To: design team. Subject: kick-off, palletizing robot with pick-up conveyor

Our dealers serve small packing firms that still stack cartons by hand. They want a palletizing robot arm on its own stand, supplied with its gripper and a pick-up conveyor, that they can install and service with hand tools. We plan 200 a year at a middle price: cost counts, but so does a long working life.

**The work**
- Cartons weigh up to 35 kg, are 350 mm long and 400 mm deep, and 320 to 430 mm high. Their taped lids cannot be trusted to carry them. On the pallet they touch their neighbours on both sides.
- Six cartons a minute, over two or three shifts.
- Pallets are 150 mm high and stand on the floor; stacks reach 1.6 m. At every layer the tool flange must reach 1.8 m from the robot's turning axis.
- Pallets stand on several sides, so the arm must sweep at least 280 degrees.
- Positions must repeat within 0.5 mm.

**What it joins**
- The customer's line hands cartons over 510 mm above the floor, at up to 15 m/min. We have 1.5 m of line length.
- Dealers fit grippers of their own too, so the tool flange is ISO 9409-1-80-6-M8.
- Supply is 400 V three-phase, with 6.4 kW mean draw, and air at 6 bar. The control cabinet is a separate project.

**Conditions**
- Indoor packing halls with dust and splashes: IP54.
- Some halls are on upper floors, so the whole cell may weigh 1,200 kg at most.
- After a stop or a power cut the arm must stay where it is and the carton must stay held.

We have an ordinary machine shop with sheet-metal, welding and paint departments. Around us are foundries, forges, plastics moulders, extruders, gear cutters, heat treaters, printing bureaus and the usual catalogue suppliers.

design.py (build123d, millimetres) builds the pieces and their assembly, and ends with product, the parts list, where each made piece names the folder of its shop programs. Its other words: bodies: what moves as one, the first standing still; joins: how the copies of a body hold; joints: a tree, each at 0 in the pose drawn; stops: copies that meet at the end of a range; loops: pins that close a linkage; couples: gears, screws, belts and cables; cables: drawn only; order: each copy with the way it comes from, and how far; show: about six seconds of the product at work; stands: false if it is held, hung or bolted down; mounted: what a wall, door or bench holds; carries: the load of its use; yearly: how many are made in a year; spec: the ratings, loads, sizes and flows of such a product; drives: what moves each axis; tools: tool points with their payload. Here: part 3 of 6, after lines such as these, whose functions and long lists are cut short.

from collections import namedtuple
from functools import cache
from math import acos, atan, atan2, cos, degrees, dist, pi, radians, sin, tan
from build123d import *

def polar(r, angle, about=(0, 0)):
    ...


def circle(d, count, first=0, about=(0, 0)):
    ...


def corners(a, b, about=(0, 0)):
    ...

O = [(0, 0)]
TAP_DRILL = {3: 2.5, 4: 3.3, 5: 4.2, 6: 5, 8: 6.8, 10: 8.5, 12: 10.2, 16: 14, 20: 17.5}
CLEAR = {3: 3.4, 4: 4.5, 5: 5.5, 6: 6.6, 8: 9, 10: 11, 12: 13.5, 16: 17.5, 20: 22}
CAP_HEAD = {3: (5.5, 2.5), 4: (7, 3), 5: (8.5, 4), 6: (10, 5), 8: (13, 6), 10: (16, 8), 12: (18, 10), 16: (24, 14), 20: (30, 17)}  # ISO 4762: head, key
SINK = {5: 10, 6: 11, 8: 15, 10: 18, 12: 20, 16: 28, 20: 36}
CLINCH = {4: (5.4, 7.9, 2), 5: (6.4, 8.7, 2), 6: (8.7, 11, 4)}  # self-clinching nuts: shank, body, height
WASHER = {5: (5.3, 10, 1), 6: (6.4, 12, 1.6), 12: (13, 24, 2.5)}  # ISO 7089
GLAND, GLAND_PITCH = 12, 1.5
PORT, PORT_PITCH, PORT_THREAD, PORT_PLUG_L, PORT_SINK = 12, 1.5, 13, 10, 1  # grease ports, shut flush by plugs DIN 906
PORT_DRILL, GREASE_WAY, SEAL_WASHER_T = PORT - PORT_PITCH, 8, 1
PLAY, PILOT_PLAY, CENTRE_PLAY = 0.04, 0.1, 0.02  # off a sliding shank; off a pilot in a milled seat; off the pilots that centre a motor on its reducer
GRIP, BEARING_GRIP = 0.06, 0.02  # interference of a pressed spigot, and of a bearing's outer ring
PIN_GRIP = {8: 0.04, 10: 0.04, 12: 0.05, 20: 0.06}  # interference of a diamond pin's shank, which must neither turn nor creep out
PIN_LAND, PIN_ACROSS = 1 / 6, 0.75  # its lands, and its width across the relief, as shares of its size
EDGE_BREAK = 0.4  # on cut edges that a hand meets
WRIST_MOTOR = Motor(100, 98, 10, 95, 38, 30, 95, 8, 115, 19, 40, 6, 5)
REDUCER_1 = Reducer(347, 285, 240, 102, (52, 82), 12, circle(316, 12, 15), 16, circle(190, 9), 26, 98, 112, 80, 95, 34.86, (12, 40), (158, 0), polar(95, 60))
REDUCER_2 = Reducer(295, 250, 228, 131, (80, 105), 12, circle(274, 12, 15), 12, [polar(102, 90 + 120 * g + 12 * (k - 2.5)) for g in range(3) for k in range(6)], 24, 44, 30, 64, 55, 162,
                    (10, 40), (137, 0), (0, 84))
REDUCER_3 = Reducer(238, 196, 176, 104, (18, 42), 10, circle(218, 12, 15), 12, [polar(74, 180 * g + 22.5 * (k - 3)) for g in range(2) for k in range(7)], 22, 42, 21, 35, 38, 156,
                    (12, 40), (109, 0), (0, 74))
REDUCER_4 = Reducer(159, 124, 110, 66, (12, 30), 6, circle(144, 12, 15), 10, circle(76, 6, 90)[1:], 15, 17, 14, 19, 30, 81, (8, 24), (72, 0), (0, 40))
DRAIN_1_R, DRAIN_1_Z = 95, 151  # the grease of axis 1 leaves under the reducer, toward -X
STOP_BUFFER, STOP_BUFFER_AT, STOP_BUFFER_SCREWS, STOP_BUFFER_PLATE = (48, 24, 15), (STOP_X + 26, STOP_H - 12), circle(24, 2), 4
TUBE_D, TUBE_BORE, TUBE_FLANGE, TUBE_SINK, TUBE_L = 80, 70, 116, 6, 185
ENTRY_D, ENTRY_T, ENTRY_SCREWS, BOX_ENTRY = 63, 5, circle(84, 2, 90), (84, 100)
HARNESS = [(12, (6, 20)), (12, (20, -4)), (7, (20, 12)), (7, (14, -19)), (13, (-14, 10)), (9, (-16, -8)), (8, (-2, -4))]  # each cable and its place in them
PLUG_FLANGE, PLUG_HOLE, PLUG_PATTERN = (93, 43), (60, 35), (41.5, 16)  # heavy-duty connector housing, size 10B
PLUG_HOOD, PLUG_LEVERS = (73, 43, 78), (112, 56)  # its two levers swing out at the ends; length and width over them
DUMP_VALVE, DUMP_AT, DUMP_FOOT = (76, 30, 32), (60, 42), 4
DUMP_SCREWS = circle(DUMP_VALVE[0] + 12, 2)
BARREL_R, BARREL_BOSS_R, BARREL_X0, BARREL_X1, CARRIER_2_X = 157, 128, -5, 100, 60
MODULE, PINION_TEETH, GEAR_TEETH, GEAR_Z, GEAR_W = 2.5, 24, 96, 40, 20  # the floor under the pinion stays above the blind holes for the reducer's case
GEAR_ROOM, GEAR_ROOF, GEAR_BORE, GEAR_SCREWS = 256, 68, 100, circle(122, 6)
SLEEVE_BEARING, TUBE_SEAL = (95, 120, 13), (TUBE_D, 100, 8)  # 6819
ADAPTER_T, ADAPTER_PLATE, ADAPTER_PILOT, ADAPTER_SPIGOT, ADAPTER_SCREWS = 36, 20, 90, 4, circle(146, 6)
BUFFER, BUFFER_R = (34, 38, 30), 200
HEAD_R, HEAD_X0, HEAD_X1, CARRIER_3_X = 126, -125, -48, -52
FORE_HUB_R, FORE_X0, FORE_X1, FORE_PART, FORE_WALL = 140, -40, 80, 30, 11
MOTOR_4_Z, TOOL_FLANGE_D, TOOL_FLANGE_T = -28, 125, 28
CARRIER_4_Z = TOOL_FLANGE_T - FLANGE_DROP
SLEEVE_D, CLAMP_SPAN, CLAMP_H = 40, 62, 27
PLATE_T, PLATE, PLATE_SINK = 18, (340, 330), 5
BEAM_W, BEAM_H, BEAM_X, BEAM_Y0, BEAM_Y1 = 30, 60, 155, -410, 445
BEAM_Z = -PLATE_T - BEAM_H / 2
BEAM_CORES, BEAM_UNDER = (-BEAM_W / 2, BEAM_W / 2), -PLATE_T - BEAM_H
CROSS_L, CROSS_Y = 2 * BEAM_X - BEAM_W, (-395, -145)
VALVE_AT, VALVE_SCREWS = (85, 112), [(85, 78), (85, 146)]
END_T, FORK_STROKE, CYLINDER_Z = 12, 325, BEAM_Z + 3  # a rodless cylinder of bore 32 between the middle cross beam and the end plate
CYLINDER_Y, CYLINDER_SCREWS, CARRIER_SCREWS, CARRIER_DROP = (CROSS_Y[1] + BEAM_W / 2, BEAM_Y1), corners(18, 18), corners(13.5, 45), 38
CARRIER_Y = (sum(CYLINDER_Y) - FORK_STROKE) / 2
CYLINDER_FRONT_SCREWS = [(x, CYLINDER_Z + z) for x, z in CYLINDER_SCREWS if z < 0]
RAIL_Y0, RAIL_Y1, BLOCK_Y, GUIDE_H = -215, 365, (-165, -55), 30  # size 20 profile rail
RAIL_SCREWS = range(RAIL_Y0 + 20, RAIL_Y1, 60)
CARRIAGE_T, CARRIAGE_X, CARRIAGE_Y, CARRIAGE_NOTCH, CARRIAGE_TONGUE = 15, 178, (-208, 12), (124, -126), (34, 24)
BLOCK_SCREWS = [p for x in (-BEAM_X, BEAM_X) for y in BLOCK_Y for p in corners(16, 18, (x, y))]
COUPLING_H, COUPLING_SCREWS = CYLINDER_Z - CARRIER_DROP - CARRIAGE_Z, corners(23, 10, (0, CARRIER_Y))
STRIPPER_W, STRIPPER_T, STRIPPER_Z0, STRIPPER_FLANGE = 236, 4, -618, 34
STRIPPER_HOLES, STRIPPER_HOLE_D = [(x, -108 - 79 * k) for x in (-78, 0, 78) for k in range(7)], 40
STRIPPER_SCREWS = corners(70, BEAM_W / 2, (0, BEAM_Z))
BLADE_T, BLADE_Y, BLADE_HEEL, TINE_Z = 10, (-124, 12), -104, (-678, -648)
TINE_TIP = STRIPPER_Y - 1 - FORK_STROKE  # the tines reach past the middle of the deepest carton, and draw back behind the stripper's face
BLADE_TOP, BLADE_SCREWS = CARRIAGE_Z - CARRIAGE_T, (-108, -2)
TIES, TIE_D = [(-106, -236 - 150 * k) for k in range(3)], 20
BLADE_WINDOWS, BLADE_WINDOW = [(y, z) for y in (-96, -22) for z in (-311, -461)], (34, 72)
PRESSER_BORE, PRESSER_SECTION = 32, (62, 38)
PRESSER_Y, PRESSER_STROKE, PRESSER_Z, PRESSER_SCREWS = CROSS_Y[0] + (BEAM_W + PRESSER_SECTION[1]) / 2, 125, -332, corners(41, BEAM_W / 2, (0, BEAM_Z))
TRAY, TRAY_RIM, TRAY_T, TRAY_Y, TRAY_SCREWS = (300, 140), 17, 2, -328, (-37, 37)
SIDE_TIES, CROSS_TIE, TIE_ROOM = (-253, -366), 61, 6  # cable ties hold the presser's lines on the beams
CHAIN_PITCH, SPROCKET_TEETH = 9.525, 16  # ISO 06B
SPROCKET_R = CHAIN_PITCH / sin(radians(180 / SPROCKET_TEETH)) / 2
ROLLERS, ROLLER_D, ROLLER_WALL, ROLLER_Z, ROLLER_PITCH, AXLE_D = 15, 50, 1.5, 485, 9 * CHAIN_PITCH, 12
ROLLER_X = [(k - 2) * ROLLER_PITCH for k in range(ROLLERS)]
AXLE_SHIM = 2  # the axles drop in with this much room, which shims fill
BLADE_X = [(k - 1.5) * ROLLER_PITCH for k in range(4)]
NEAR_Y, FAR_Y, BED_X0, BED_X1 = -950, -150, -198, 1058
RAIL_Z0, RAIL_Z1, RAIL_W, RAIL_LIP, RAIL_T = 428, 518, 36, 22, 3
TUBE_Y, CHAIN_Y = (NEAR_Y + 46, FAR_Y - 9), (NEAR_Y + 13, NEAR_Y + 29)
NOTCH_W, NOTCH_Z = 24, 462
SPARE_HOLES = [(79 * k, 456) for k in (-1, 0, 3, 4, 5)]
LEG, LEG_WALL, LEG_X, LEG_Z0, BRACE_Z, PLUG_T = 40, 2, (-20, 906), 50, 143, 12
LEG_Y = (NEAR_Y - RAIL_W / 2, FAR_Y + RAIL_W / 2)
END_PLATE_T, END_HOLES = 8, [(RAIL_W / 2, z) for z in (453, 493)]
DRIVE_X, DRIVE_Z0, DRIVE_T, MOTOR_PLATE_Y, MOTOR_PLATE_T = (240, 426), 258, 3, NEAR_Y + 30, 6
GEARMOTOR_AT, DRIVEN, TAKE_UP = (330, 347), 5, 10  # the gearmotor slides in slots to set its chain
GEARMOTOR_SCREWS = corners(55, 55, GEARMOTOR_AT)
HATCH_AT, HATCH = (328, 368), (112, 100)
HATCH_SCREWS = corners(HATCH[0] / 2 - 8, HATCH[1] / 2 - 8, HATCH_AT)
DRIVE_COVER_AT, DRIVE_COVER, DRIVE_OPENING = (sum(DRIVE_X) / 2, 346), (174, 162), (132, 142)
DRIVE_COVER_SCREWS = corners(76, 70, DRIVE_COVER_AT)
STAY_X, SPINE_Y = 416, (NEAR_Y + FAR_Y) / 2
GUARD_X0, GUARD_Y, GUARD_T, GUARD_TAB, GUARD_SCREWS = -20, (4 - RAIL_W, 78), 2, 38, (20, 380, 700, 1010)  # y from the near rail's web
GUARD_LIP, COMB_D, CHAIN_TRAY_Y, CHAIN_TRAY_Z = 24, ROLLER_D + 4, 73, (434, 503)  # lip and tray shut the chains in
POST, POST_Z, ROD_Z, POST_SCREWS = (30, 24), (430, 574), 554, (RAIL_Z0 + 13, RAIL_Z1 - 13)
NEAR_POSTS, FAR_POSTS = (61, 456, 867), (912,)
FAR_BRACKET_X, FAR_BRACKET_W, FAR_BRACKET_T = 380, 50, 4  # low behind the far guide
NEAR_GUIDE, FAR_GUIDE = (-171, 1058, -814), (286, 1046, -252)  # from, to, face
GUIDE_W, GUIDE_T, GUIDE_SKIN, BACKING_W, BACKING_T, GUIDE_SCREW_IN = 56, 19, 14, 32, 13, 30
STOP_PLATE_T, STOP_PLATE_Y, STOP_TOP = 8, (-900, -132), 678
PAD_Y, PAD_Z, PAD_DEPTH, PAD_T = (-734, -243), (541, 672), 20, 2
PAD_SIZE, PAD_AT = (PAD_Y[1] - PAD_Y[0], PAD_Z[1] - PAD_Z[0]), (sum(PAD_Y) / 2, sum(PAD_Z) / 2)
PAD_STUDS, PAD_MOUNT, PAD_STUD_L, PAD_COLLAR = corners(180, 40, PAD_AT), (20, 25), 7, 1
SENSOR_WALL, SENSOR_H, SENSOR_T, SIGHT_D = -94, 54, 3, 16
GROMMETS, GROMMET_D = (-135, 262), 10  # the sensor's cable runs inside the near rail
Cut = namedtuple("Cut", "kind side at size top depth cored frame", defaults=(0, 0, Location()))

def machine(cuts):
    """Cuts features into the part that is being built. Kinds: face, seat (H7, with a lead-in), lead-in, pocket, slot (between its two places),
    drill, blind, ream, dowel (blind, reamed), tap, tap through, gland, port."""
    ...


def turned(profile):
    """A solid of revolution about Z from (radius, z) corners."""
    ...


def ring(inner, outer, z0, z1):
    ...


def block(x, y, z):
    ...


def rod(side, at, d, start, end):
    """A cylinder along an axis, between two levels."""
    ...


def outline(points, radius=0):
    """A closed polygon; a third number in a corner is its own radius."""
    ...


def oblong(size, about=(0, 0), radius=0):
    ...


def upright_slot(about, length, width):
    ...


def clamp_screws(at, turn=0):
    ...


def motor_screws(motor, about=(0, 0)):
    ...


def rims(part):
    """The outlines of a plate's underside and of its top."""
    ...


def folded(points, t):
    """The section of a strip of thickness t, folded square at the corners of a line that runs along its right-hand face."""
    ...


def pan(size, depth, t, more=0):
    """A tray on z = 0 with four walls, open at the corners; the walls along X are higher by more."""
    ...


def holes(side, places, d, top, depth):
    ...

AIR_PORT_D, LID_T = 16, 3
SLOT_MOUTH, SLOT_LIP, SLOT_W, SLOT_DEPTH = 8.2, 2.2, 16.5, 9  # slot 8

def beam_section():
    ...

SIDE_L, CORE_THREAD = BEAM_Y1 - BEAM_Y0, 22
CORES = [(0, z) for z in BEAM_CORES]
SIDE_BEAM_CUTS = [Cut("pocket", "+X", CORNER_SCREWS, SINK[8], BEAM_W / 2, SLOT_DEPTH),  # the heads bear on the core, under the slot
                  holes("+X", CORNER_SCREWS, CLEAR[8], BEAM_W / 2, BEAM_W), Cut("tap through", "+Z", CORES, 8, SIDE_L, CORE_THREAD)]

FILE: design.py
CROSS_BEAM_CUTS = [Cut("tap through", "+Z", CORES, 8, CROSS_L, CORE_THREAD), Cut("tap through", "-Z", CORES, 8, 0, CORE_THREAD),
                   holes("+X", [(z - BEAM_Z, CROSS_L / 2 + x) for x, z in CYLINDER_FRONT_SCREWS], CLEAR[6], BEAM_W / 2, BEAM_W)]


def make_side_beam():
    with BuildPart() as part:
        extrude(beam_section(), SIDE_L)
        machine(SIDE_BEAM_CUTS)
    return part.part


def make_cross_beam():
    with BuildPart() as part:
        extrude(beam_section(), CROSS_L)
        machine(CROSS_BEAM_CUTS)
    return part.part


END_SCREWS, CYLINDER_REAR_SCREWS = corners(BEAM_X, BEAM_W / 2), [(x, z + BEAM_Z - CYLINDER_Z) for x, z in CYLINDER_SCREWS]
END_CUTS = [holes("+Z", END_SCREWS, CLEAR[8], END_T, END_T), holes("+Z", CYLINDER_REAR_SCREWS, CLEAR[6], END_T, END_T)]


def end_plate_outline():
    return oblong((2 * BEAM_X + BEAM_W, BEAM_H), radius=3)


def make_cylinder_plate():
    with BuildPart() as part:
        extrude(end_plate_outline(), END_T)
        machine(END_CUTS)
    return part.part


BLADE_BOLTS = [(x, y) for x in BLADE_X for y in BLADE_SCREWS]
CARRIAGE_CUTS = [holes("+Z", BLOCK_SCREWS, CLEAR[5], 0, CARRIAGE_T), holes("+Z", BLADE_BOLTS + COUPLING_SCREWS, CLEAR[6], 0, CARRIAGE_T)]


def carriage_outline():
    x, (y0, y1), (nx, ny), (tx, ty) = CARRIAGE_X, CARRIAGE_Y, CARRIAGE_NOTCH, CARRIAGE_TONGUE
    with BuildSketch() as sketch:
        add(outline([(-x, y0), (-nx, y0), (-nx, ny), (nx, ny), (nx, y0), (x, y0), (x, y1), (tx, y1), (tx, ty), (-tx, ty), (-tx, y1), (-x, y1)], 5))
        add([oblong((52, 86), (s * ROLLER_PITCH, -56), 10) for s in (-1, 1)], mode=Mode.SUBTRACT)
    return sketch.sketch.face()


def make_carriage():
    with BuildPart() as part:
        extrude(carriage_outline(), -CARRIAGE_T)
        machine(CARRIAGE_CUTS)
    return part.part


BLADE_CUTS = [Cut("tap", "+Y", [(y, BLADE_T / 2) for y in BLADE_SCREWS], 6, BLADE_TOP, 16)]


def blade_outline():
    """One tine with its upright: X is the gripper's y, Y its z."""
    (y0, y1), (z0, z1) = BLADE_Y, TINE_Z
    with BuildSketch() as sketch:
        add(outline([(y1, BLADE_TOP), (y0, BLADE_TOP), (y0, STRIPPER_Z0, 4), (BLADE_HEEL, STRIPPER_Z0, 4), (BLADE_HEEL, z1, 10), (TINE_TIP + 20, z1), (TINE_TIP, z1 - 4, 2),
                     (TINE_TIP, z1 - 14, 2), (TINE_TIP + 220, z0), (y1, z0, 30)]))
        add([oblong(BLADE_WINDOW, at, 5) for at in BLADE_WINDOWS], mode=Mode.SUBTRACT)
        add([oblong((40, 60), (-26, z), 8) for _, z in TIES], mode=Mode.SUBTRACT)
        with Locations(TIES):
            Circle(CLEAR[10] / 2, mode=Mode.SUBTRACT)
    return sketch.sketch.face()


def make_fork_blade():
    with BuildPart() as part:
        extrude(blade_outline(), BLADE_T)
        machine(BLADE_CUTS)
    return part.part


TIE_L, TIE_WALL = ROLLER_PITCH - BLADE_T, 4


def make_blade_spacer():
    return ring(TIE_D - 2 * TIE_WALL, TIE_D, 0, TIE_L)


STRIPPER_TOP, STRIPPER_FOLD_TOP = -PLATE_T - 4, BEAM_UNDER  # the flanges bear on the cross beam


def stripper_holes():
    return [(at, STRIPPER_HOLE_D) for at in STRIPPER_HOLES] + [(at, CLEAR[6]) for at in STRIPPER_SCREWS + CYLINDER_FRONT_SCREWS]


def make_stripper_plate():
    """The perforated plate: X across, Y up, its flanges toward -Z."""
    a, t = STRIPPER_W / 2, STRIPPER_T
    with BuildPart() as part:
        section = folded([(a, t - STRIPPER_FLANGE), (a, t), (-a, t), (-a, t - STRIPPER_FLANGE)], t)
        extrude(Plane.XZ.offset(-STRIPPER_Z0) * section, STRIPPER_FOLD_TOP - STRIPPER_Z0, dir=(0, 1, 0))
        add(block((2 * t + 2 - a, a - 2 * t - 2), (STRIPPER_FOLD_TOP, STRIPPER_TOP), (0, t)))
        add([rod("Z", at, d, 0, t) for at, d in stripper_holes()], mode=Mode.SUBTRACT)
    return part.part


TRAY_CUTS = [Cut("drill", "+Z", [(x, PRESSER_Y - TRAY_Y) for x in TRAY_SCREWS], CLEAR[5], TRAY_T, TRAY_T)]


def make_presser_tray():
    with BuildPart() as part:
        add(pan(TRAY, TRAY_RIM, TRAY_T))
        machine(TRAY_CUTS)
    return part.part


# ---------------------------------------------------------------- conveyor; a rail's web stands on y = 0 and its flanges point outward, the near one's to -y, the far one's to +y
RAIL_H, BED_L = RAIL_Z1 - RAIL_Z0, BED_X1 - BED_X0
AXLE_HOLES = [(x, ROLLER_Z) for x in ROLLER_X]


def rail(cuts, mirrored=False):
    """A lipped channel with holes for the axles and for clinch nuts."""
    line = [(-RAIL_W, RAIL_Z0 + RAIL_LIP), (-RAIL_W, RAIL_Z0), (0, RAIL_Z0), (0, RAIL_Z1), (-RAIL_W, RAIL_Z1), (-RAIL_W, RAIL_Z1 - RAIL_LIP)]
    if mirrored:
        line = [(-y, z) for y, z in line[::-1]]
    with BuildPart() as part:
        extrude(Plane.YZ.offset(BED_X0) * folded(line, RAIL_T), BED_L, dir=(1, 0, 0))
        machine([holes("+Y", AXLE_HOLES, CLEAR[8], RAIL_T + 1, 2 * RAIL_T + 2), *cuts])
    return part.part


GUARD_HOLES, SENSOR_SCREWS = [[(x, -RAIL_W / 2) for x in row] for row in (GUARD_SCREWS, (SENSOR_WALL + 20, GUARD_X0 - 18))]
FAR_BRACKET_SCREWS = circle(28, 2, 0, (FAR_BRACKET_X, RAIL_W / 2))
NEAR_RAIL_CUTS = [holes("-Y", [(x, z) for x in NEAR_POSTS for z in POST_SCREWS], CLINCH[6][0], -RAIL_W, RAIL_T)]
FAR_RAIL_CUTS = [holes("+Y", [(x, z) for x in FAR_POSTS for z in POST_SCREWS], CLINCH[6][0], RAIL_W, RAIL_T)]
GROMMET_LEVELS = (RAIL_Z1, RAIL_Z0 + RAIL_T)


def make_near_rail():
    return rail([*NEAR_RAIL_CUTS, holes("+Y", SPARE_HOLES, CLEAR[6], 0, RAIL_T), holes("+Z", GUARD_HOLES + SENSOR_SCREWS, CLINCH[5][0], RAIL_Z1, RAIL_T),
                 *[holes("+Z", [(x, -RAIL_W / 2)], GROMMET_D, z, RAIL_T) for x, z in zip(GROMMETS, GROMMET_LEVELS)]])

def make_far_rail():
    with BuildPart() as part:
        add(rail([*FAR_RAIL_CUTS, holes("+Z", FAR_BRACKET_SCREWS, CLINCH[6][0], RAIL_Z1, RAIL_T)], mirrored=True))
        for x in BLADE_X:  # the tines pass here
            extrude(Plane.XZ.offset(1) * oblong((NOTCH_W, 2 * (RAIL_Z1 - NOTCH_Z)), (x, RAIL_Z1), 6), -RAIL_W - 2, mode=Mode.SUBTRACT)
    return part.part


END_PLATE_CUTS = [Cut("tap through", "+Z", [(y, z - RAIL_Z0) for y, z in END_HOLES], 8, END_PLATE_T, END_PLATE_T)]


def rail_end_outline():
    return oblong((RAIL_W, RAIL_H), (RAIL_W / 2, RAIL_H / 2), 5)


def make_rail_end():
    with BuildPart() as part:
        extrude(rail_end_outline(), END_PLATE_T)
        machine(END_PLATE_CUTS)
    return part.part


LEG_L, BRACE_L, SPINE_L, LEG_R = RAIL_Z0 - LEG_Z0, LEG_Y[1] - LEG_Y[0] - LEG, LEG_X[1] - LEG_X[0] - LEG, 4


def square_tube(length):
    with BuildPart() as part:
        with BuildSketch():
            RectangleRounded(LEG, LEG, LEG_R)
            RectangleRounded(LEG - 2 * LEG_WALL, LEG - 2 * LEG_WALL, LEG_R - LEG_WALL, mode=Mode.SUBTRACT)
        extrude(amount=length)
        machine([vent(length)])
    return part.part


def vent(length):
    return holes("+Y", [(0, length / 2)], 4, LEG / 2, LEG_WALL + 1)


def make_leg():
    return square_tube(LEG_L)


def make_brace():
    return square_tube(BRACE_L)


def make_spine():
    return square_tube(SPINE_L)


STAY_L, STAY_POST_L = SPINE_Y + LEG / 2 - MOTOR_PLATE_Y - MOTOR_PLATE_T, DRIVE_Z0 - BRACE_Z - LEG / 2


def make_motor_stay():
    return square_tube(STAY_L)


def make_stay_post():
    return square_tube(STAY_POST_L)


PLUG_CUTS = [Cut("tap through", "+Z", O, 12, PLUG_T, PLUG_T)]


def leg_plug_outline():
    return oblong((LEG, LEG), radius=LEG_R)


def make_leg_plug():
    with BuildPart() as part:
        extrude(leg_plug_outline(), PLUG_T)
        machine(PLUG_CUTS)
    return part.part


HATCH_HOLE = (HATCH[0] - 30, HATCH[1] - 30)
DRIVE_FACE = NEAR_Y - RAIL_W
DRIVE_SOCKET, DRIVE_SOCKET_D = (DRIVE_FACE + 42, 300), 20


def make_drive_box():
    """Hangs under the near rail and shuts in the motor's chain."""
    (x0, x1), relief = DRIVE_X, 2 * DRIVE_T + 1
    sides = folded([(x0, MOTOR_PLATE_Y), (x0, DRIVE_FACE), (x1, DRIVE_FACE), (x1, MOTOR_PLATE_Y)], DRIVE_T)
    floor = folded([(DRIVE_FACE, RAIL_Z0), (DRIVE_FACE, DRIVE_Z0), (MOTOR_PLATE_Y, DRIVE_Z0)], DRIVE_T)
    with BuildPart() as part:
        extrude(Plane.XY.offset(DRIVE_Z0 + relief) * sides, RAIL_Z0 - DRIVE_Z0 - relief)
        extrude(Plane.YZ.offset(x0 + relief) * floor, x1 - x0 - 2 * relief, dir=(1, 0, 0))
        extrude(Plane.XZ.offset(-DRIVE_FACE) * oblong(DRIVE_OPENING, DRIVE_COVER_AT, 4), -DRIVE_T, mode=Mode.SUBTRACT)
        machine([holes("-Y", DRIVE_COVER_SCREWS, CLINCH[5][0], DRIVE_FACE, DRIVE_T), holes("-X", [DRIVE_SOCKET], DRIVE_SOCKET_D + 0.5, x0, DRIVE_T)])
    return part.part


def plate_with_holes(face, round_holes):
    with BuildSketch() as sketch:
        add(face)
        for at, d in round_holes:
            with Locations(at):
                Circle(d / 2, mode=Mode.SUBTRACT)
    return sketch.sketch.face()


def make_drive_cover():
    with BuildPart() as part:
        extrude(plate_with_holes(oblong(DRIVE_COVER, DRIVE_COVER_AT, 4), [(at, CLEAR[5]) for at in DRIVE_COVER_SCREWS] + [(at, CLINCH[5][0]) for at in HATCH_SCREWS]), DRIVE_T)
        extrude(oblong(HATCH_HOLE, HATCH_AT, 8), DRIVE_T, mode=Mode.SUBTRACT)
    return part.part


def hatch_outline():
    return plate_with_holes(oblong(HATCH, HATCH_AT, 6), [(at, CLEAR[5]) for at in HATCH_SCREWS])


def make_hatch():
    with BuildPart() as part:
        extrude(hatch_outline(), DRIVE_T)
    return part.part


MOTOR_GLAND, FRAME_EARTH = (253, 272), (275, 330)  # both lie beside the socket, outside the chain's loop
MOTOR_PLATE_CUTS = [Cut("gland", "+Z", [MOTOR_GLAND], GLAND, MOTOR_PLATE_T, MOTOR_PLATE_T), Cut("tap through", "+Z", [FRAME_EARTH], 5, MOTOR_PLATE_T, MOTOR_PLATE_T)]


def motor_plate_outline():
    with BuildSketch() as sketch:
        add(outline([(DRIVE_X[0], DRIVE_Z0), (DRIVE_X[1], DRIVE_Z0), (DRIVE_X[1], RAIL_Z0), (DRIVE_X[0], RAIL_Z0)]))
        add([upright_slot(at, d + TAKE_UP, d) for at, d in [(GEARMOTOR_AT, 62), *[(at, CLEAR[8]) for at in GEARMOTOR_SCREWS]]], mode=Mode.SUBTRACT)
    return sketch.sketch.face()


def make_motor_plate():
    with BuildPart() as part:
        extrude(motor_plate_outline(), MOTOR_PLATE_T)
        machine(MOTOR_PLATE_CUTS)
    return part.part


ROLLER_L, AXLE_L = TUBE_Y[1] - TUBE_Y[0], FAR_Y - NEAR_Y - AXLE_SHIM
AXLE_CUTS = [Cut("tap", "+Z", O, 8, AXLE_L, 16), Cut("tap", "-Z", O, 8, 0, 16)]


TUBE_SEAT, TUBE_SEAT_L = 47.5, 19  # for the pressed ends
TUBE_END = [(TUBE_SEAT / 2 + 0.4, 0), (TUBE_SEAT / 2, 0.4), (TUBE_SEAT / 2, TUBE_SEAT_L), (ROLLER_D / 2 - ROLLER_WALL, TUBE_SEAT_L)]


def make_roller_tube():
    return turned([(ROLLER_D / 2, 0), *TUBE_END, *[(r, ROLLER_L - z) for r, z in TUBE_END[::-1]], (ROLLER_D / 2, ROLLER_L)])


def make_roller_axle():
    with BuildPart() as part:
        add(rod("Z", (0, 0), AXLE_D, 0, AXLE_L))
        machine(AXLE_CUTS)
    return part.part


# Guards: X along the near rail, Y from its web, Z from its top
COVERED, AXLE_LEVEL = (BED_X0 - END_PLATE_T + 2, BED_X1 + END_PLATE_T), ROLLER_Z - RAIL_Z1


def guard(x0, x1, t):
    """Lies on the near rail over the sprockets; its lip reaches down between the rollers."""
    y0, y1 = GUARD_Y
    with BuildPart() as part:
        extrude(Plane.YZ.offset(x0) * folded([(y1, -GUARD_LIP), (y1, t), (y0, t)], t), x1 - x0, dir=(1, 0, 0))
        machine([holes("+Y", [(x, AXLE_LEVEL) for x in ROLLER_X], COMB_D, y1, t)])
    return part.part


def make_chain_guard():
    t, end, relief = GUARD_T, COVERED[1], 2 * GUARD_T + 1
    with BuildPart() as part:
        add(guard(GUARD_X0, end - relief, t))
        extrude(Plane.XZ.offset(-t) * folded([(end, t - GUARD_TAB), (end, t), (GUARD_X0, t)], t), GUARD_Y[1] - relief - t, dir=(0, 1, 0))  # turned down at the infeed end
        machine([holes("+Z", GUARD_HOLES, CLEAR[5], t, t)])
    return part.part


SENSOR_HOLES = [(-RAIL_W / 2, ROD_Z - RAIL_Z1 + s * 9) for s in (-1, 1)]


def make_sensor_bracket():
    """Carries the carton sensor, and covers the first two sprockets."""
    t, root = SENSOR_T, SENSOR_WALL + 3 * SENSOR_T
    with BuildPart() as part:
        add(guard(COVERED[0], GUARD_X0 - 2, t))
        add(block((COVERED[0], root), (GUARD_Y[0], 0), (0, t)), mode=Mode.SUBTRACT)
        extrude(Plane.XZ.offset(-GUARD_Y[0]) * folded([(SENSOR_WALL, SENSOR_H), (SENSOR_WALL, 0), (root + t, 0)], t), -GUARD_Y[0] - 4, dir=(0, 1, 0))
        machine([holes("+Z", SENSOR_SCREWS, CLEAR[5], t, t), holes("-X", SENSOR_HOLES, CLEAR[3], SENSOR_WALL, t)])
    return part.part


def make_chain_tray():
    (x0, x1), (z0, z1), y, t, relief = COVERED, [z - RAIL_Z1 for z in CHAIN_TRAY_Z], CHAIN_TRAY_Y, GUARD_T, 2 * GUARD_T + 1
    with BuildPart() as part:
        extrude(Plane.YZ.offset(x0) * folded([(0, z0), (y, z0), (y, z1)], t), x1 - relief - x0, dir=(1, 0, 0))
        extrude(Plane.XZ * folded([(x0, z0), (x1, z0), (x1, -GUARD_TAB)], t), y - relief, dir=(0, 1, 0))
        for x in ROLLER_X:  # the rollers drop in from above
            extrude(Plane.XZ.offset(-y) * upright_slot((x, 0), COMB_D - 2 * AXLE_LEVEL, COMB_D), t, dir=(0, -1, 0), mode=Mode.SUBTRACT)
        add(block((DRIVE_X[0] + 4, DRIVE_X[1] - 6), (0, MOTOR_PLATE_Y - NEAR_Y - 4), (z0, z0 + t)), mode=Mode.SUBTRACT)  # the motor's chain passes here
    return part.part


POST_H = POST_Z[1] - POST_Z[0]
POST_CUTS = [holes("+Y", [(0, z - POST_Z[0]) for z in POST_SCREWS], CLEAR[6], POST[1] / 2, POST[1]), holes("+Y", [(0, ROD_Z - POST_Z[0])], CLEAR[10], POST[1] / 2, POST[1])]


def make_guide_post():
    with BuildPart() as part:
        Box(*POST, POST_H, align=(Align.CENTER, Align.CENTER, Align.MIN))
        machine(POST_CUTS)
    return part.part


# Guides: X is up in the near one and down in the far one, Y points from the face toward the backing, Z runs along them
def guide_section():
    a, b = GUIDE_W / 2, BACKING_W / 2 + 0.3
    return outline([(-a, 0, 2), (a, 0, 2), (a, GUIDE_T, 2), (b, GUIDE_T), (b, GUIDE_SKIN), (-b, GUIDE_SKIN), (-b, GUIDE_T), (-a, GUIDE_T, 2)])


def backing_section():
    a, y0, y1 = BACKING_W / 2, GUIDE_SKIN, GUIDE_SKIN + BACKING_T
    return outline([(-a, y0), (a, y0), (a, y1), (9.5, y1), (9.5, y1 - 2), (-9.5, y1 - 2), (-9.5, y1), (-a, y1)], 0.5)


def guide_screws(guide):
    length = guide[1] - guide[0]
    return [(0, z) for z in (GUIDE_SCREW_IN, length / 2 - 30, length - GUIDE_SCREW_IN)]


def sight(guide):
    """The carton sensor looks through the near guide."""
    return [holes("-Y", [(0, SENSOR_WALL - 6 - guide[0])], SIGHT_D, 0, GUIDE_SKIN + BACKING_T)] if guide is NEAR_GUIDE else []


def guide_cuts(guide):
    return [Cut("tap", "+Y", guide_screws(guide), 4, GUIDE_SKIN, 10), *sight(guide)]


def backing_cuts(guide, posts):
    back = GUIDE_SKIN + BACKING_T
    return [holes("+Y", guide_screws(guide), CLEAR[4], back, BACKING_T), Cut("tap through", "+Y", [(0, x - guide[0]) for x in posts], 10, back, BACKING_T), *sight(guide)]


def guide_piece(section, guide, cuts):
    with BuildPart() as part:
        extrude(section, guide[1] - guide[0])
        machine(cuts)
    return part.part


def make_near_guide():
    return guide_piece(guide_section(), NEAR_GUIDE, guide_cuts(NEAR_GUIDE))


def make_far_guide():
    return guide_piece(guide_section(), FAR_GUIDE, guide_cuts(FAR_GUIDE))


FAR_HOLDS = (FAR_BRACKET_X, *FAR_POSTS)


def make_near_backing():
    return guide_piece(backing_section(), NEAR_GUIDE, backing_cuts(NEAR_GUIDE, NEAR_POSTS))


def make_far_backing():
    return guide_piece(backing_section(), FAR_GUIDE, backing_cuts(FAR_GUIDE, FAR_HOLDS))


def make_guide_bracket():  # X along the far rail, Y from its web, Z from its top; its slots set the lane's width
    back, t = FAR_GUIDE[2] + GUIDE_SKIN + BACKING_T - FAR_Y, FAR_BRACKET_T
    with BuildPart() as part:
        extrude(Plane.YZ.offset(FAR_BRACKET_X) * folded([(back, ROD_Z - RAIL_Z1 + 14), (back, 0), (RAIL_W, 0)], t), FAR_BRACKET_W / 2, both=True)
        for at in FAR_BRACKET_SCREWS:
            extrude(upright_slot(at, 22, CLEAR[6]), t, mode=Mode.SUBTRACT)
        machine([holes("-Y", [(FAR_BRACKET_X, ROD_Z - RAIL_Z1)], CLEAR[10], back, t)])
    return part.part


STOP_BOLTS = [(y, z) for y in LEG_Y for _, z in END_HOLES]


def stop_plate_outline():
    y0, y1, low = NEAR_Y - RAIL_W, FAR_Y + RAIL_W, RAIL_Z0 + 6
    face = outline([(y0, low), (y1, low), (y1, RAIL_Z1), (STOP_PLATE_Y[1], RAIL_Z1), (STOP_PLATE_Y[1], STOP_TOP), (STOP_PLATE_Y[0], STOP_TOP), (STOP_PLATE_Y[0], RAIL_Z1), (y0, RAIL_Z1)], 4)
    return plate_with_holes(face, [(at, CLEAR[8]) for at in STOP_BOLTS] + [(at, CLEAR[6]) for at in PAD_STUDS])


def make_stop_plate():
    with BuildPart() as part:
        extrude(stop_plate_outline(), STOP_PLATE_T)
        chamfer([edge for rim in rims(part) for edge in rim.edges()], EDGE_BREAK)
    return part.part


def make_stop_pad():
    return pan(PAD_SIZE, PAD_DEPTH, PAD_T)


# ---------------------------------------------------------------- bought parts, modelled to their sizes
def hexagon(across, z0, z1):
    return Solid.extrude(Plane.XY.offset(z0) * outline(circle(across / cos(radians(30)), 6)), (0, 0, z1 - z0))


def hollow(shape, *tools):
    with BuildPart() as part:
        add(shape)
        for tool in tools:
            add(tool, mode=Mode.SUBTRACT)
    return part.part


def joined(*shapes):
    with BuildPart() as part:
        for shape in shapes:
            add(shape)
    return part.part


@cache
def cap_screw(d, length):
    """ISO 4762."""
    head, key = CAP_HEAD[d]
    body = turned([(0, -length), (d / 2 - 0.6, -length), (d / 2, 0.6 - length), (d / 2, 0), (head / 2, 0), (head / 2, 0.9 * d), (head / 2 - 0.09 * d, d), (0, d)])
    return hollow(body, hexagon(key, 0.45 * d, d))


@cache
def button_screw(d, length):
    """ISO 7380."""
    r, high, key = {4: (3.8, 2.2, 2.5), 5: (4.75, 2.75, 3), 6: (5.25, 3.3, 4), 8: (7, 4.4, 5)}[d]
    body = turned([(0, -length), (d / 2 - 0.6, -length), (d / 2, 0.6 - length), (d / 2, 0), (r, 0), (r, 0.15 * high), (0.9 * r, 0.4 * high), (0.45 * r + 0.3, high), (0, high)])
    return hollow(body, hexagon(key, 0.4 * high, high))


@cache
def nut(d, across, high):
    return hollow(hexagon(across, 0, high), rod("Z", (0, 0), d, 0, high))


@cache
def clinch_nut(d):
    shank, body, high = CLINCH[d]
    return turned([(d / 2, -0.9), (shank / 2, -0.9), (shank / 2, 0), (body / 2, 0), (body / 2, high), (d / 2, high)])


def washer(d):
    return ring(*WASHER[d][:2], 0, WASHER[d][2])


def sealing_washer(d):
    return ring(d + 0.2, CAP_HEAD[d][0], 0, SEAL_WASHER_T)


def nylon_nut():
    return hollow(joined(hexagon(13, 0, 6.8), rod("Z", (0, 0), 12, 0, 9.2)), rod("Z", (0, 0), 8, 0, 9.2))


def coach_bolt():
    """DIN 603 M8x30; its square neck lies in a slot."""
    return joined(turned([(0, -30), (4, -30), (4, 0), (10, 0), (10, 1), (7, 3.3), (3, 4.5), (0, 4.5)]), block((-4.1, 4.1), (-4.1, 4.1), (-5, 0)))


@cache
def dowel(d, length):
    c = d / 10
    return turned([(0, 0), (d / 2 - c, 0), (d / 2, c), (d / 2, length - c), (d / 2 - c, length), (0, length)])


@cache
def diamond_pin(d, length):
    """A round shank to press in, and a head that is relieved along X, so that it locates along Y only."""
    c, shank, head, half = d / 10, (d + PIN_GRIP[d]) / 2, (d - PLAY) / 2, length / 2
    body = turned([(0, 0), (shank - c, 0), (shank, c), (shank, half), (head, half), (head, length - c), (head - c, length), (0, length)])
    land, tip = PIN_LAND * d / 2, PIN_ACROSS * d / 2
    reliefs = [outline([(s * land, -d), (s * land, -head), (s * tip, 0), (s * land, head), (s * land, d), (s * d, d), (s * d, -d)]) for s in (-1, 1)]
    return hollow(body, [Solid.extrude(Plane.XY.offset(half) * relief, (0, 0, half)) for relief in reliefs])


@cache
def stud(d, length):
    return rod("Z", (0, 0), d, -length, 0)


# Servo motors: z from the flange's face, the body toward +z
def motor_length(m):
    return m.plate + m.stator + m.brake


def motor_section(m, less=0):
    a, c = m.body / 2 - less, m.circle / 2 - CAP_HEAD[m.bolt][0] / 2 - 2
    notch = c * 2 ** 0.5 - m.body / 2 - less
    return outline([p for k in range(4) for p in [polar(dist((a, notch), (0, 0)), 90 * k + s * degrees(atan2(notch, a))) for s in (-1, 1)]], 5)


def rotor_r(m):
    return m.body * 0.27


@cache
def servo_stator(m):
    r, top = m.shaft / 2 + 0.05, m.plate + m.stator
    with BuildPart() as part:
        extrude(oblong((m.flange, m.flange), radius=m.flange / 10), m.plate)
        extrude(Plane.XY.offset(m.plate) * motor_section(m), m.stator)
        add(rod("Z", (0, 0), m.spigot - CENTRE_PLAY, -3, 0))
        add(turned([(0, -3), (r, -3), (r, m.plate + 8), (rotor_r(m) + 1, m.plate + 8), (rotor_r(m) + 1, top - 12), (r, top - 12), (r, top), (0, top)]), mode=Mode.SUBTRACT)
        machine([holes("+Z", motor_screws(m), CLEAR[m.bolt], m.plate, m.plate)])
    return part.part


@cache
def servo_brake(m):
    top = m.plate + m.stator
    with BuildPart() as part:
        extrude(Plane.XY.offset(top) * motor_section(m, 1.5), m.brake)
        add([rod("Z", (0, 0), 2 * rotor_r(m) + 8, top, top + 14), rod("Z", (0, 0), m.shaft + 2, top, top + m.brake)], mode=Mode.SUBTRACT)
    return part.part


@cache
def servo_encoder(m):
    z, r = motor_length(m), m.body * 0.3 + 4
    return turned([(r - 4, z), (r, z), (r - 1, z + m.encoder - 5), (r - 6, z + m.encoder), (0, z + m.encoder), (0, z + m.encoder - 10), (r - 4, z + m.encoder - 10)])


@cache
def servo_rotor(m):
    """Shaft with its key, magnet drum, brake disc and encoder disc."""
    r, drum, top, z = m.shaft / 2, rotor_r(m), m.plate + m.stator, motor_length(m)
    shaft = turned([(0, -m.shaft_l), (r - 1, -m.shaft_l), (r, 1 - m.shaft_l), (r, m.plate + 10), (drum, m.plate + 10), (drum, top - 14), (r, top - 14), (r, top + 3),
                    (drum, top + 3), (drum, top + 11), (r, top + 11), (r, z + 6), (drum - 6, z + 6), (drum - 6, z + 9), (0, z + 9)])
    key = block((0, r + 0.28 * m.key), (0.02 - m.key / 2, m.key / 2 - 0.02), (6 - m.shaft_l, -14))
    return hollow(joined(shaft, key), rod("Z", (0, 0), m.end_screw, -m.shaft_l, 2.5 * m.end_screw - m.shaft_l))


def socket_place(m, which):
    """The mouth of the power (0) or encoder (1) socket on a motor's +X side, and the way it opens."""
    if which:
        return (m.body * 0.3 + (32 if m is WRIST_MOTOR else 52), 0, motor_length(m) + m.encoder / 2), (1, 0, 0)
    if m is WRIST_MOTOR:
        return (m.body / 2 + 44, 0, m.plate + m.stator - 16), (1, 0, 0)
    return (m.body / 2 + 20, 0, m.plate + m.stator - 58), (0, 0, -1)


@cache
def servo_socket(m, which):
    (x, _, z), opens = socket_place(m, which)
    if opens[0]:
        return rod("X", (0, z), 18 if which else 24, m.body * 0.3 + 4 if which else m.body / 2, x)
    return joined(rod("X", (0, z + 40), 30, m.body / 2, x + 6), rod("Z", (x, 0), 26, z, z + 52))


# Cycloidal reducers, teeth not drawn
def crank_gear_z(r):
    return (0.84 * r.length, 0.97 * r.length) if r is REDUCER_1 else (0.04 * r.length, 0.17 * r.length)


def core_r(r):
    return 0.44 * r.carrier


def crank_places(r):
    return circle(2 * r.crank, 3, 30)


def crank_r(r):
    return min(0.05 * r.carrier, r.crank - r.bore / 2 - 3)


def posts(r, more=0):
    return [rod("Z", at, 2 * crank_r(r) + 0.06 * r.carrier + more, 0.37 * r.length, 0.68 * r.length) for at in circle(core_r(r) + r.bore / 2, 3, 90)]


def grease_ways(r):
    """The first reducer's carrier is closed but for this way; the others are open round their gears."""
    return [rod("Z", (-DRAIN_1_R, 0), GREASE_WAY, 0, r.length)] if r is REDUCER_1 else []


def reducer_case(r):
    play = CENTRE_PLAY if r in (REDUCER_3, REDUCER_4) else PLAY
    a, b, (z0, z1), low = r.carrier / 2 + 0.5, (r.pilot - play) / 2, r.flange, 8
    body = turned([(a, low), (b, low), (b, z0), (r.outer / 2, z0), (r.outer / 2, z1), (b, z1), (b, z1 + 5), (b - 1.6, z1 + 5), (b - 1.6, z1 + 8), (b, z1 + 8), (b, r.length), (a, r.length)])
    return hollow(body, [rod("Z", at, CLEAR[r.case_bolt], z0, z1) for at in r.case_holes], rod("Z", r.case_dowel, r.dowel[0], z0, z1))


def reducer_o_ring(r):
    return Solid.make_torus(r.pilot / 2 - 0.8, 1, Plane.XY.offset(r.flange[1] + 6.5))


def reducer_carrier(r):
    play = CENTRE_PLAY if r is REDUCER_2 else PLAY
    n, a, inner, (g0, g1) = r.length, (r.carrier - play) / 2, r.bore / 2, crank_gear_z(r)
    flange = turned([(inner, 0), (a, 0), (a, 0.24 * n), (core_r(r), 0.24 * n), (core_r(r), 0.38 * n), (inner, 0.38 * n)])
    body = joined(flange, posts(r), ring(r.bore, 2 * core_r(r), 0.67 * n, 0.82 * n))
    room = [] if r is REDUCER_1 else [rod("Z", at, 2 * r.crank - r.input, 0, g1 + 1) for at in crank_places(r)]
    return hollow(body, *room, [rod("Z", at, 2 * crank_r(r) + 0.1, 0.12 * n + 16 * (r is REDUCER_1), n) for at in crank_places(r)], [rod("Z", at, r.bolt, 0, r.thread) for at in r.holes],
                  rod("Z", r.carrier_dowel, r.dowel[0], 0, r.dowel[1] / 2 + 1), *grease_ways(r))


def reducer_bearing(r):
    return ring(2 * core_r(r) + 0.1, r.carrier + 1, 0.1, 0.14 * r.length - 0.1)


def reducer_disc(r):
    z = (0.38 * r.length, 0.525 * r.length)
    return hollow(ring(r.bore + 2, r.carrier - 1, *z), posts(r, 3), [rod("Z", at, 2 * crank_r(r) + 0.1, *z) for at in crank_places(r)], *grease_ways(r))


def reducer_crank(r):
    (g0, g1), n = crank_gear_z(r), r.length
    ends = (0.12 * n + 17, g1) if r is REDUCER_1 else (g0, 0.82 * n)
    return joined(rod("Z", (0, 0), 2 * crank_r(r), *ends), rod("Z", (0, 0), 2 * r.crank - r.input - 0.6, g0, g1))


SLEEVE_TOP = GEAR_ROOF + SLEEVE_BEARING[2] + REDUCER_1.flange[1]
SLEEVE_SEAT = GEAR_Z + REDUCER_1.flange[1]


@cache
def reducer_sleeve():
    """The hollow input gear of the first reducer; it carries the centre gear."""
    r, (g0, g1), inner = REDUCER_1, crank_gear_z(REDUCER_1), TUBE_D / 2 + 2
    body = turned([(inner, 0.68 * r.length), (r.bore / 2 - 0.05, 0.68 * r.length), (r.bore / 2 - 0.05, g0), (r.input / 2, g0), (r.input / 2, g1 + 1), (68, g1 + 1), (68, SLEEVE_SEAT),
                   ((GEAR_BORE - PLAY) / 2, SLEEVE_SEAT), ((GEAR_BORE - PLAY) / 2, SLEEVE_TOP - SLEEVE_BEARING[2]), (r.hub / 2, SLEEVE_TOP - SLEEVE_BEARING[2]), (r.hub / 2, SLEEVE_TOP - 1), (r.hub / 2 - 1, SLEEVE_TOP), (inner, SLEEVE_TOP)])
    return hollow(body, [rod("Z", at, 8, g1 + 1, SLEEVE_SEAT) for at in GEAR_SCREWS])


INPUT_TIPS = {2: CARRIER_2_X - crank_gear_z(REDUCER_2)[1] - BARREL_X1 - ADAPTER_T, 3: CARRIER_3_X + crank_gear_z(REDUCER_3)[0] - FORE_X1, 4: CARRIER_4_Z + crank_gear_z(REDUCER_4)[0] - MOTOR_4_Z}


def input_gear(r, m, tip):
    """Keyed to the motor's shaft, in the motor's coordinates; tip is where its teeth end, and the end screw's head bears there."""
    a, floor, top = m.shaft / 2 + PLAY / 2, -m.shaft_l, -5
    body = turned([(0, tip), (r.input / 2, tip), (r.input / 2, floor - 3), (r.hub / 2, floor - 3), (r.hub / 2, top), (0, top)])
    room = turned([(0, tip), (CLEAR[m.end_screw] / 2, tip), (CLEAR[m.end_screw] / 2, floor), (a, floor), (a, top), (0, top)])
    return hollow(body, room, block((0, m.shaft / 2 + 0.33 * m.key), (-m.key / 2, m.key / 2), (floor + 4, top)))


@cache
def lip_seal(inner, outer, width):
    a, b = inner / 2, outer / 2
    return turned([(a, 0.5), (a + 2, 0), (b, 0), (b, width), (b - 1.5, width), (b - 1.5, 2), (a + 2.5, 2), (a + 2, width - 1.5), (a, width - 2.5)])


def race(p):
    return (p.bore + p.outer) / 4


@cache
def bearing_cone(p):
    """Inner ring with its rollers; the small end is at z = 0."""
    return turned([(p.bore / 2, 0), (race(p) + 0.6, 0), (race(p) + 3.6, 0.78 * p.width), (race(p) + 3.6, p.width), (p.bore / 2, p.width)])


@cache
def bearing_cup(p):
    return turned([(race(p) + 0.65, 0), (p.outer / 2, 0), (p.outer / 2, 0.77 * p.width), (race(p) + 3.62, 0.77 * p.width)])


@cache
def locknut(p):
    body = turned([(p.bore / 2, 0), (race(p) - 1.5, 0), (p.nut / 2, 2.5), (p.nut / 2, p.nut_h), (p.bore / 2, p.nut_h)])
    return hollow(body, [Rot(0, 0, 90 * k) * block((p.nut / 2 - 2, p.nut), (-2.5, 2.5), (0, p.nut_h)) for k in range(4)])


def ball_ring(inner, outer, width, which):
    """A ring of a deep-groove bearing; the balls are a bead on the inner one."""
    race_r, back = (inner + outer) / 4 + (-0.025 if which == "inner" else 0.025), inner / 2 if which == "inner" else outer / 2
    return turned([(back, 0), (race_r, 0), (race_r, 0.3 * width), (race_r + 2, 0.35 * width), (race_r + 2, 0.65 * width), (race_r, 0.7 * width), (race_r, width), (back, width)])


@cache
def buffer():
    with BuildPart() as part:
        extrude(oblong(BUFFER[:2], radius=4), BUFFER[2])
        machine([holes("+Z", O, CLEAR[8], BUFFER[2], BUFFER[2]), holes("+Z", O, SINK[8], BUFFER[2], 12)])
    return part.part


def plate_buffer(size, screw_places):
    """Polyurethane, bonded to a steel plate on which its screws bear."""
    high = size[2]
    with BuildPart() as part:
        extrude(oblong(size[:2], radius=2), high)
        machine([holes("+Z", screw_places, CLEAR[6], high, high), holes("+Z", screw_places, SINK[6], high, high - STOP_BUFFER_PLATE)])
    return part.part


@cache
def harness_clamp():
    """The sleeve runs along X."""
    foot = block((-15, 15), (-CLAMP_SPAN / 2 - 8, CLAMP_SPAN / 2 + 8), (0, 8))
    body = joined(foot, rod("X", (0, CLAMP_H), SLEEVE_D + 9, -15, 15), block((-15, 15), (-20, 20), (0, CLAMP_H)))
    return hollow(body, rod("X", (0, CLAMP_H), SLEEVE_D, -15, 15), [rod("Z", at, CLEAR[6], 0, 8) for at in clamp_screws((0, 0))])


@cache
def grease_plug():
    return hollow(turned([(0, -9), (5, -9), (5, 0), (7, 0), (7, 3), (0, 3)]), hexagon(5, -3, 3))


def port_plug():
    return hollow(rod("Z", (0, 0), PORT, -PORT_PLUG_L, 0), hexagon(6, -5, 0))


def flat_blank(size, radius):
    return Solid.extrude(oblong(size[:2], radius=radius), (0, 0, size[2]))


def eye_bolt():
    eye = Solid.make_torus(21, 6, Plane.XZ.shift_origin((0, 0, 27)))
    return joined(turned([(0, -20), (6, -20), (6, 0), (15, 0), (15, 4), (9, 10), (0, 10)]), eye)


def heavy_plug():
    """A panel socket with its hood; the cabinet's cable is left out."""
    (length, width, high), (a, b) = PLUG_HOOD, [size / 2 for size in PLUG_LEVERS]
    lever = [*[block((length / 2 - 18, a), (s * (b - 4) - 4, s * (b - 4) + 4), (20, 34)) for s in (-1, 1)], block((a - 6, a), (-b, b), (20, 34))]
    with BuildPart() as part:
        extrude(oblong(PLUG_FLANGE, radius=4), 5)
        extrude(oblong((length, width), radius=5), high)
        extrude(oblong((PLUG_HOLE[0] - 2, PLUG_HOLE[1] - 2), radius=4), -14)
        add([Rot(0, 0, turn) * bar for turn in (0, 180) for bar in lever])
        add(rod("Z", (0, 0), 30, high, high + 18))
        machine([holes("+Z", corners(*PLUG_PATTERN), CLEAR[4], 5, 5)])
    return part.part


def dump_valve():
    length, width, high = DUMP_VALVE
    with BuildPart() as part:
        extrude(oblong((length, width), radius=3), high)
        extrude(oblong((dist(*DUMP_SCREWS) + 10, 14), radius=3), DUMP_FOOT)
        machine([holes("+Z", DUMP_SCREWS, CLEAR[3], DUMP_FOOT, DUMP_FOOT)])
    return part.part


def entry_plate():
    """Its halves and slit inserts close round cables that have their plugs on; drawn as one."""
    r = ENTRY_D / 2
    with BuildPart() as part:
        add(turned([(0, -7), (r - 1, -7), (r - 0.1, -5), (r - 0.1, 0), (r + 3.5, 0), (r + 3.5, ENTRY_T), (0, ENTRY_T)]))
        extrude(upright_slot((0, 0), dist(*ENTRY_SCREWS) + 12, 12), ENTRY_T)
        machine([holes("+Z", ENTRY_SCREWS, CLEAR[4], ENTRY_T, ENTRY_T), *[holes("+Z", [at], d, ENTRY_T, ENTRY_T + 7) for d, at in HARNESS]])
    return part.part


def tube_bush():
    """Keeps the harness off the steel tube's lower edge."""
    r = TUBE_BORE / 2
    return turned([(r - 4, -5, 3), (r + 2.5, -5), (r + 2.5, 0), (r + 0.1, 0), (r + 0.1, 12), (r - 1, 14), (r - 4, 14, 2)])


def cable_tie():
    """Round a beam and the lines on top of it; the beam runs along Z."""
    size, at = (BEAM_W, BEAM_H + TIE_ROOM), (0, TIE_ROOM / 2)
    with BuildPart() as part:
        with BuildSketch():
            add([oblong((size[0] + 2.4, size[1] + 2.4), at, 3.2), oblong((8, 5), (0, BEAM_H / 2 + TIE_ROOM + 3))])
            add(oblong(size, at, 2), mode=Mode.SUBTRACT)
        extrude(amount=2.4, both=True)
    return part.part


def cable_gland():
    return hollow(joined(rod("Z", (0, 0), GLAND, -8, 22), hexagon(15, 0, 3.5), rod("Z", (0, 0), 16.7, 5.5, 17)), rod("Z", (0, 0), 7, -8, 22))


def grommet():
    r = GROMMET_D / 2
    return turned([(2, 2), (r + 2, 2), (r + 2, 0), (r + 0.1, 0), (r + 0.1, -RAIL_T), (r + 1, -RAIL_T), (r - 1, -RAIL_T - 2), (2, -RAIL_T - 2)])


def angled_socket():
    """The cabinet's cable is left out."""
    return joined(rod("Z", (0, 0), DRIVE_SOCKET_D, -14, 28), hexagon(24, 0, 4), rod("X", (0, 17), 23, -8, 42))


def air_fitting():
    return hollow(joined(hexagon(19, 0, 6), rod("Z", (0, 0), AIR_PORT_D, -22, 20)), rod("Z", (0, 0), 8, -22, 20))


@cache
def t_nut(d):
    """For slot 8; z from the profile's face, the slot along X."""
    half = [(SLOT_MOUTH / 2 - 0.2, -0.6), (SLOT_MOUTH / 2 - 0.2, -SLOT_LIP), (SLOT_W / 2 - 0.5, -SLOT_LIP), (SLOT_W / 2 - 0.5, -4.8), (5, -7.4)]
    with BuildPart() as part:
        extrude(Plane.YZ * outline(half + [(-a, b) for a, b in half[::-1]]), 8, both=True)
        add(rod("Z", (0, 0), d, -8, 0), mode=Mode.SUBTRACT)
    return part.part


def beam_cap():
    return joined(Solid.extrude(oblong((BEAM_W, BEAM_H), radius=2), (0, 0, -4)), [rod("Z", at, TAP_DRILL[8] + 0.2, -1, 8) for at in CORES])


def rail_section(more=0):
    half = [(10 + more, 0), (10 + more, -6), (8 + more, -8), (8 + more, -11), (10 + more, -13), (10 + more, -17.5 - more)]
    return Plane.XZ * outline(half + [(-a, b) for a, b in half[::-1]])


def profile_rail():
    with BuildPart() as part:
        extrude(Pos(0, RAIL_Y0) * rail_section(), RAIL_Y1 - RAIL_Y0, dir=(0, 1, 0))
        machine([holes("-Z", [(0, y) for y in RAIL_SCREWS], 6, -17.5, 17.5), holes("-Z", [(0, y) for y in RAIL_SCREWS], 9.5, -17.5, 8.5)])
    return part.part


def rail_block():
    with BuildPart() as part:
        add([block((-22, 22), (-25, 25), (-GUIDE_H, -4.6)), block((-21, 21), (-38.5, 38.5), (1 - GUIDE_H, -5))])
        extrude(rail_section(0.05), 40, both=True, mode=Mode.SUBTRACT)
        machine([holes("-Z", corners(16, 18), 5, -GUIDE_H, 6)])
    return part.part


END_CAP, COUPLING_FOOT = 25.5, 8

def fork_barrel():
    """A rodless cylinder along Y, with its slot downward."""
    y0, y1 = CYLINDER_Y
    with BuildPart() as part:
        add([block((-22, 22), CYLINDER_Y, (-22, 22)), *[block((-26, 26), (y, y + END_CAP), (-26, 26)) for y in (y0, y1 - END_CAP)]])
        add([rod("Y", (0, 0), 32, y0 + END_CAP, y1 - END_CAP), block((-4, 4), (y0 + 2 * END_CAP, y1 - 2 * END_CAP), (-22, 0))], mode=Mode.SUBTRACT)
        machine([holes("-Y", CYLINDER_SCREWS, 6, y0, 15), holes("+Y", CYLINDER_SCREWS, 6, y1, 15)])
    return part.part


def on_carrier(places):
    return [(x, CARRIER_Y + y) for x, y in places]


def fork_piston():
    y, half = CARRIER_Y, CARRIER_Y - CYLINDER_Y[0] - END_CAP
    body = joined(rod("Y", (0, 0), 31.9, y - half, y + half), block((-3.9, 3.9), (y - 50, y + 50), (-30, 0)), block((-20, 20), (y - 76, y + 76), (-CARRIER_DROP, -22.5)))
    return hollow(body, [rod("Z", at, 6, -CARRIER_DROP, 10 - CARRIER_DROP) for at in on_carrier(CARRIER_SCREWS)])


def floating_coupling():
    """Z from the carriage; it passes on the cylinder's thrust and no side load."""
    y = CARRIER_Y
    with BuildPart() as part:
        add([block((-30, 30), (y - 23, y + 23), (0, COUPLING_H)), block((-20, 20), (y - 55, y + 55), (COUPLING_H - COUPLING_FOOT, COUPLING_H))])
        machine([holes("+Z", on_carrier(CARRIER_SCREWS), CLEAR[6], COUPLING_H, COUPLING_FOOT), holes("-Z", COUPLING_SCREWS, 6, 0, 12)])
    return part.part


PRESSER_BODY, PRESSER_RODS, PRESSER_ROD_D, PRESSER_EARS = (-104, 80), (-24, 24), 12, 8 - PRESSER_SECTION[1] / 2
PRESSER_STEMS, PRESSER_STEM = [(x, 0) for x in (-22, 0, 22)], (7, 28)  # of its throttles and end cushion


def presser_body():
    (z0, z1), half = PRESSER_BODY, PRESSER_SECTION[1] / 2
    with BuildPart() as part:
        extrude(Plane.XY.offset(z0) * oblong(PRESSER_SECTION, radius=3), z1 - z0)
        add([block((-44, 44), (-half, half + 2), (z0, BEAM_UNDER - 2)), block((-48, 48), (-half, PRESSER_EARS), (BEAM_UNDER + 4, -PLATE_T - 4))])
        add([rod("Z", (x, 0), 8.1, z0, z1 - 3) for x in PRESSER_RODS], mode=Mode.SUBTRACT)
        add([rod("Z", (0, 0), PRESSER_ROD_D + 0.1, z0, 0), rod("Z", (0, 0), PRESSER_BORE, z0 + 22, z0 + 22 + PRESSER_STROKE + 14)], mode=Mode.SUBTRACT)
        machine([holes("+Y", PRESSER_SCREWS, CLEAR[5], PRESSER_EARS, 8)])
    return part.part


def presser_rods():
    """The guide rods stay inside the body over the whole stroke."""
    foot, z = PRESSER_Z + TRAY_T, PRESSER_BODY[0] + 22
    body = joined(block((-45, 45), (-13, 13), (foot, foot + 10)), [rod("Z", (x, 0), 8, foot, PRESSER_BODY[1] - 5 - PRESSER_STROKE) for x in PRESSER_RODS],
                  rod("Z", (0, 0), PRESSER_ROD_D, foot, z + 1), rod("Z", (0, 0), PRESSER_BORE - 0.1, z, z + 14))
    return hollow(body, [rod("Z", (x, 0), 5, foot, foot + 10) for x in TRAY_SCREWS])


def valve_island():
    body = joined(block((-28, 28), (-41, 41), (0, 8)), block((-28, 28), (-26, 26), (0, 26)), [block((-40, 48), (y - 10, y + 10), (26, 58)) for y in (-12, 12)])
    return hollow(body, [rod("Z", (0, y - VALVE_AT[1]), CLEAR[5], 0, 8) for _, y in VALVE_SCREWS])


CHAIN_W, TOOTH_W, PLATE_H, TOOTH_R = 13, 5, 8.2, SPROCKET_R + 2.8
HUB_OF_SPROCKET, SPIGOT_R = SPROCKET_R - PLATE_H / 2, TUBE_SEAT / 2 + GRIP


def sprocket_teeth(z):
    with BuildSketch(Plane.XY.offset(z - TOOTH_W / 2)) as sketch:
        Circle(TOOTH_R)
        with Locations(circle(2 * SPROCKET_R + 0.6, SPROCKET_TEETH)):
            Circle(3.5, mode=Mode.SUBTRACT)
    return Solid.extrude(sketch.sketch.face(), (0, 0, TOOTH_W))


@cache
def sprocket_head():
    """Two rows of teeth and the outer ring of a 6001 bearing; z from the near rail's web."""
    tube, r = TUBE_Y[0] - NEAR_Y, ROLLER_D / 2
    body = turned([(10, 4), (HUB_OF_SPROCKET, 4), (HUB_OF_SPROCKET, tube - 5), (r, tube - 5), (r, tube), (SPIGOT_R, tube), (SPIGOT_R, tube + 15), (SPIGOT_R - 0.5, tube + 16), (14, tube + 16), (14, 26), (10, 26)])
    return joined(body, *[hollow(sprocket_teeth(y - NEAR_Y), rod("Z", (0, 0), 30, 0, tube)) for y in CHAIN_Y])


@cache
def roller_end():
    """z from the far rail's web."""
    tube, r = FAR_Y - TUBE_Y[1], ROLLER_D / 2
    return turned([(10, tube - 3), (r - 1, tube - 3), (r, tube), (SPIGOT_R, tube), (SPIGOT_R, tube + 16), (SPIGOT_R - 0.5, tube + 17), (10, tube + 17)])


@cache
def roller_inner_ring():
    return ring(AXLE_D + 0.2, 19.9, 0, 26)


def chain(wheels):
    """A closed chain round equal sprockets, with the lane in which their teeth run."""
    def hull(r):
        with BuildSketch() as sketch:
            if len(wheels) == 2:
                SlotCenterPoint([(a + b) / 2 for a, b in zip(*wheels)], wheels[1], 2 * r)
            else:
                add(outline(wheels))
                offset(amount=r)
        return sketch.sketch.face()

    with BuildPart() as part:
        extrude(hull(SPROCKET_R + PLATE_H / 2), CHAIN_W / 2, both=True)
        extrude(hull(HUB_OF_SPROCKET + 0.05), CHAIN_W / 2, both=True, mode=Mode.SUBTRACT)
        add([rod("Z", at, 2 * TOOTH_R + 0.2, -TOOTH_W / 2 - 0.3, TOOTH_W / 2 + 0.3) for at in wheels], mode=Mode.SUBTRACT)
    return part.part


GEARMOTOR_SHAFT = CHAIN_Y[0] - MOTOR_PLATE_Y - MOTOR_PLATE_T - 10


def gearmotor():
    """z from its flange, into the bed."""
    with BuildPart() as part:
        extrude(oblong((130, 130), radius=8), 12)
        extrude(oblong((100, 100), radius=14), 72)
        add([turned([(0, 72), (60, 72), (60, 190), (63, 190), (63, 240), (54, 250), (0, 250)]), block((-92, -50), (-34, 34), (100, 172))])
        add(rod("Z", (0, 0), 15.1, 0, 40), mode=Mode.SUBTRACT)
        machine([holes("-Z", corners(55, 55), CLEAR[8], 0, 12)])
    return part.part


def gearmotor_shaft():
    return joined(rod("Z", (0, 0), 15, GEARMOTOR_SHAFT, 39), block((0, 9.5), (-2.48, 2.48), (GEARMOTOR_SHAFT + 1, -7)))


def motor_sprocket():
    z = CHAIN_Y[0] - MOTOR_PLATE_Y - MOTOR_PLATE_T
    body = joined(sprocket_teeth(z), rod("Z", (0, 0), 2 * HUB_OF_SPROCKET, GEARMOTOR_SHAFT, -8))
    return hollow(body, rod("Z", (0, 0), 15 - GRIP / 2, GEARMOTOR_SHAFT, 0), block((0, 9.8), (-2.5, 2.5), (GEARMOTOR_SHAFT, 0)))


def levelling_foot():
    return hollow(turned([(0, 0), (40, 0), (40, 5), (18, 5), (12, 16), (6, 16), (6, 80), (0, 80)]), [rod("Z", at, CLEAR[8], 0, 5) for at in circle(58, 2)])


def weld_stud():
    return joined(rod("Z", (0, 0), 6, 0, PAD_STUD_L), rod("Z", (0, 0), 7.5, 0, PAD_COLLAR))
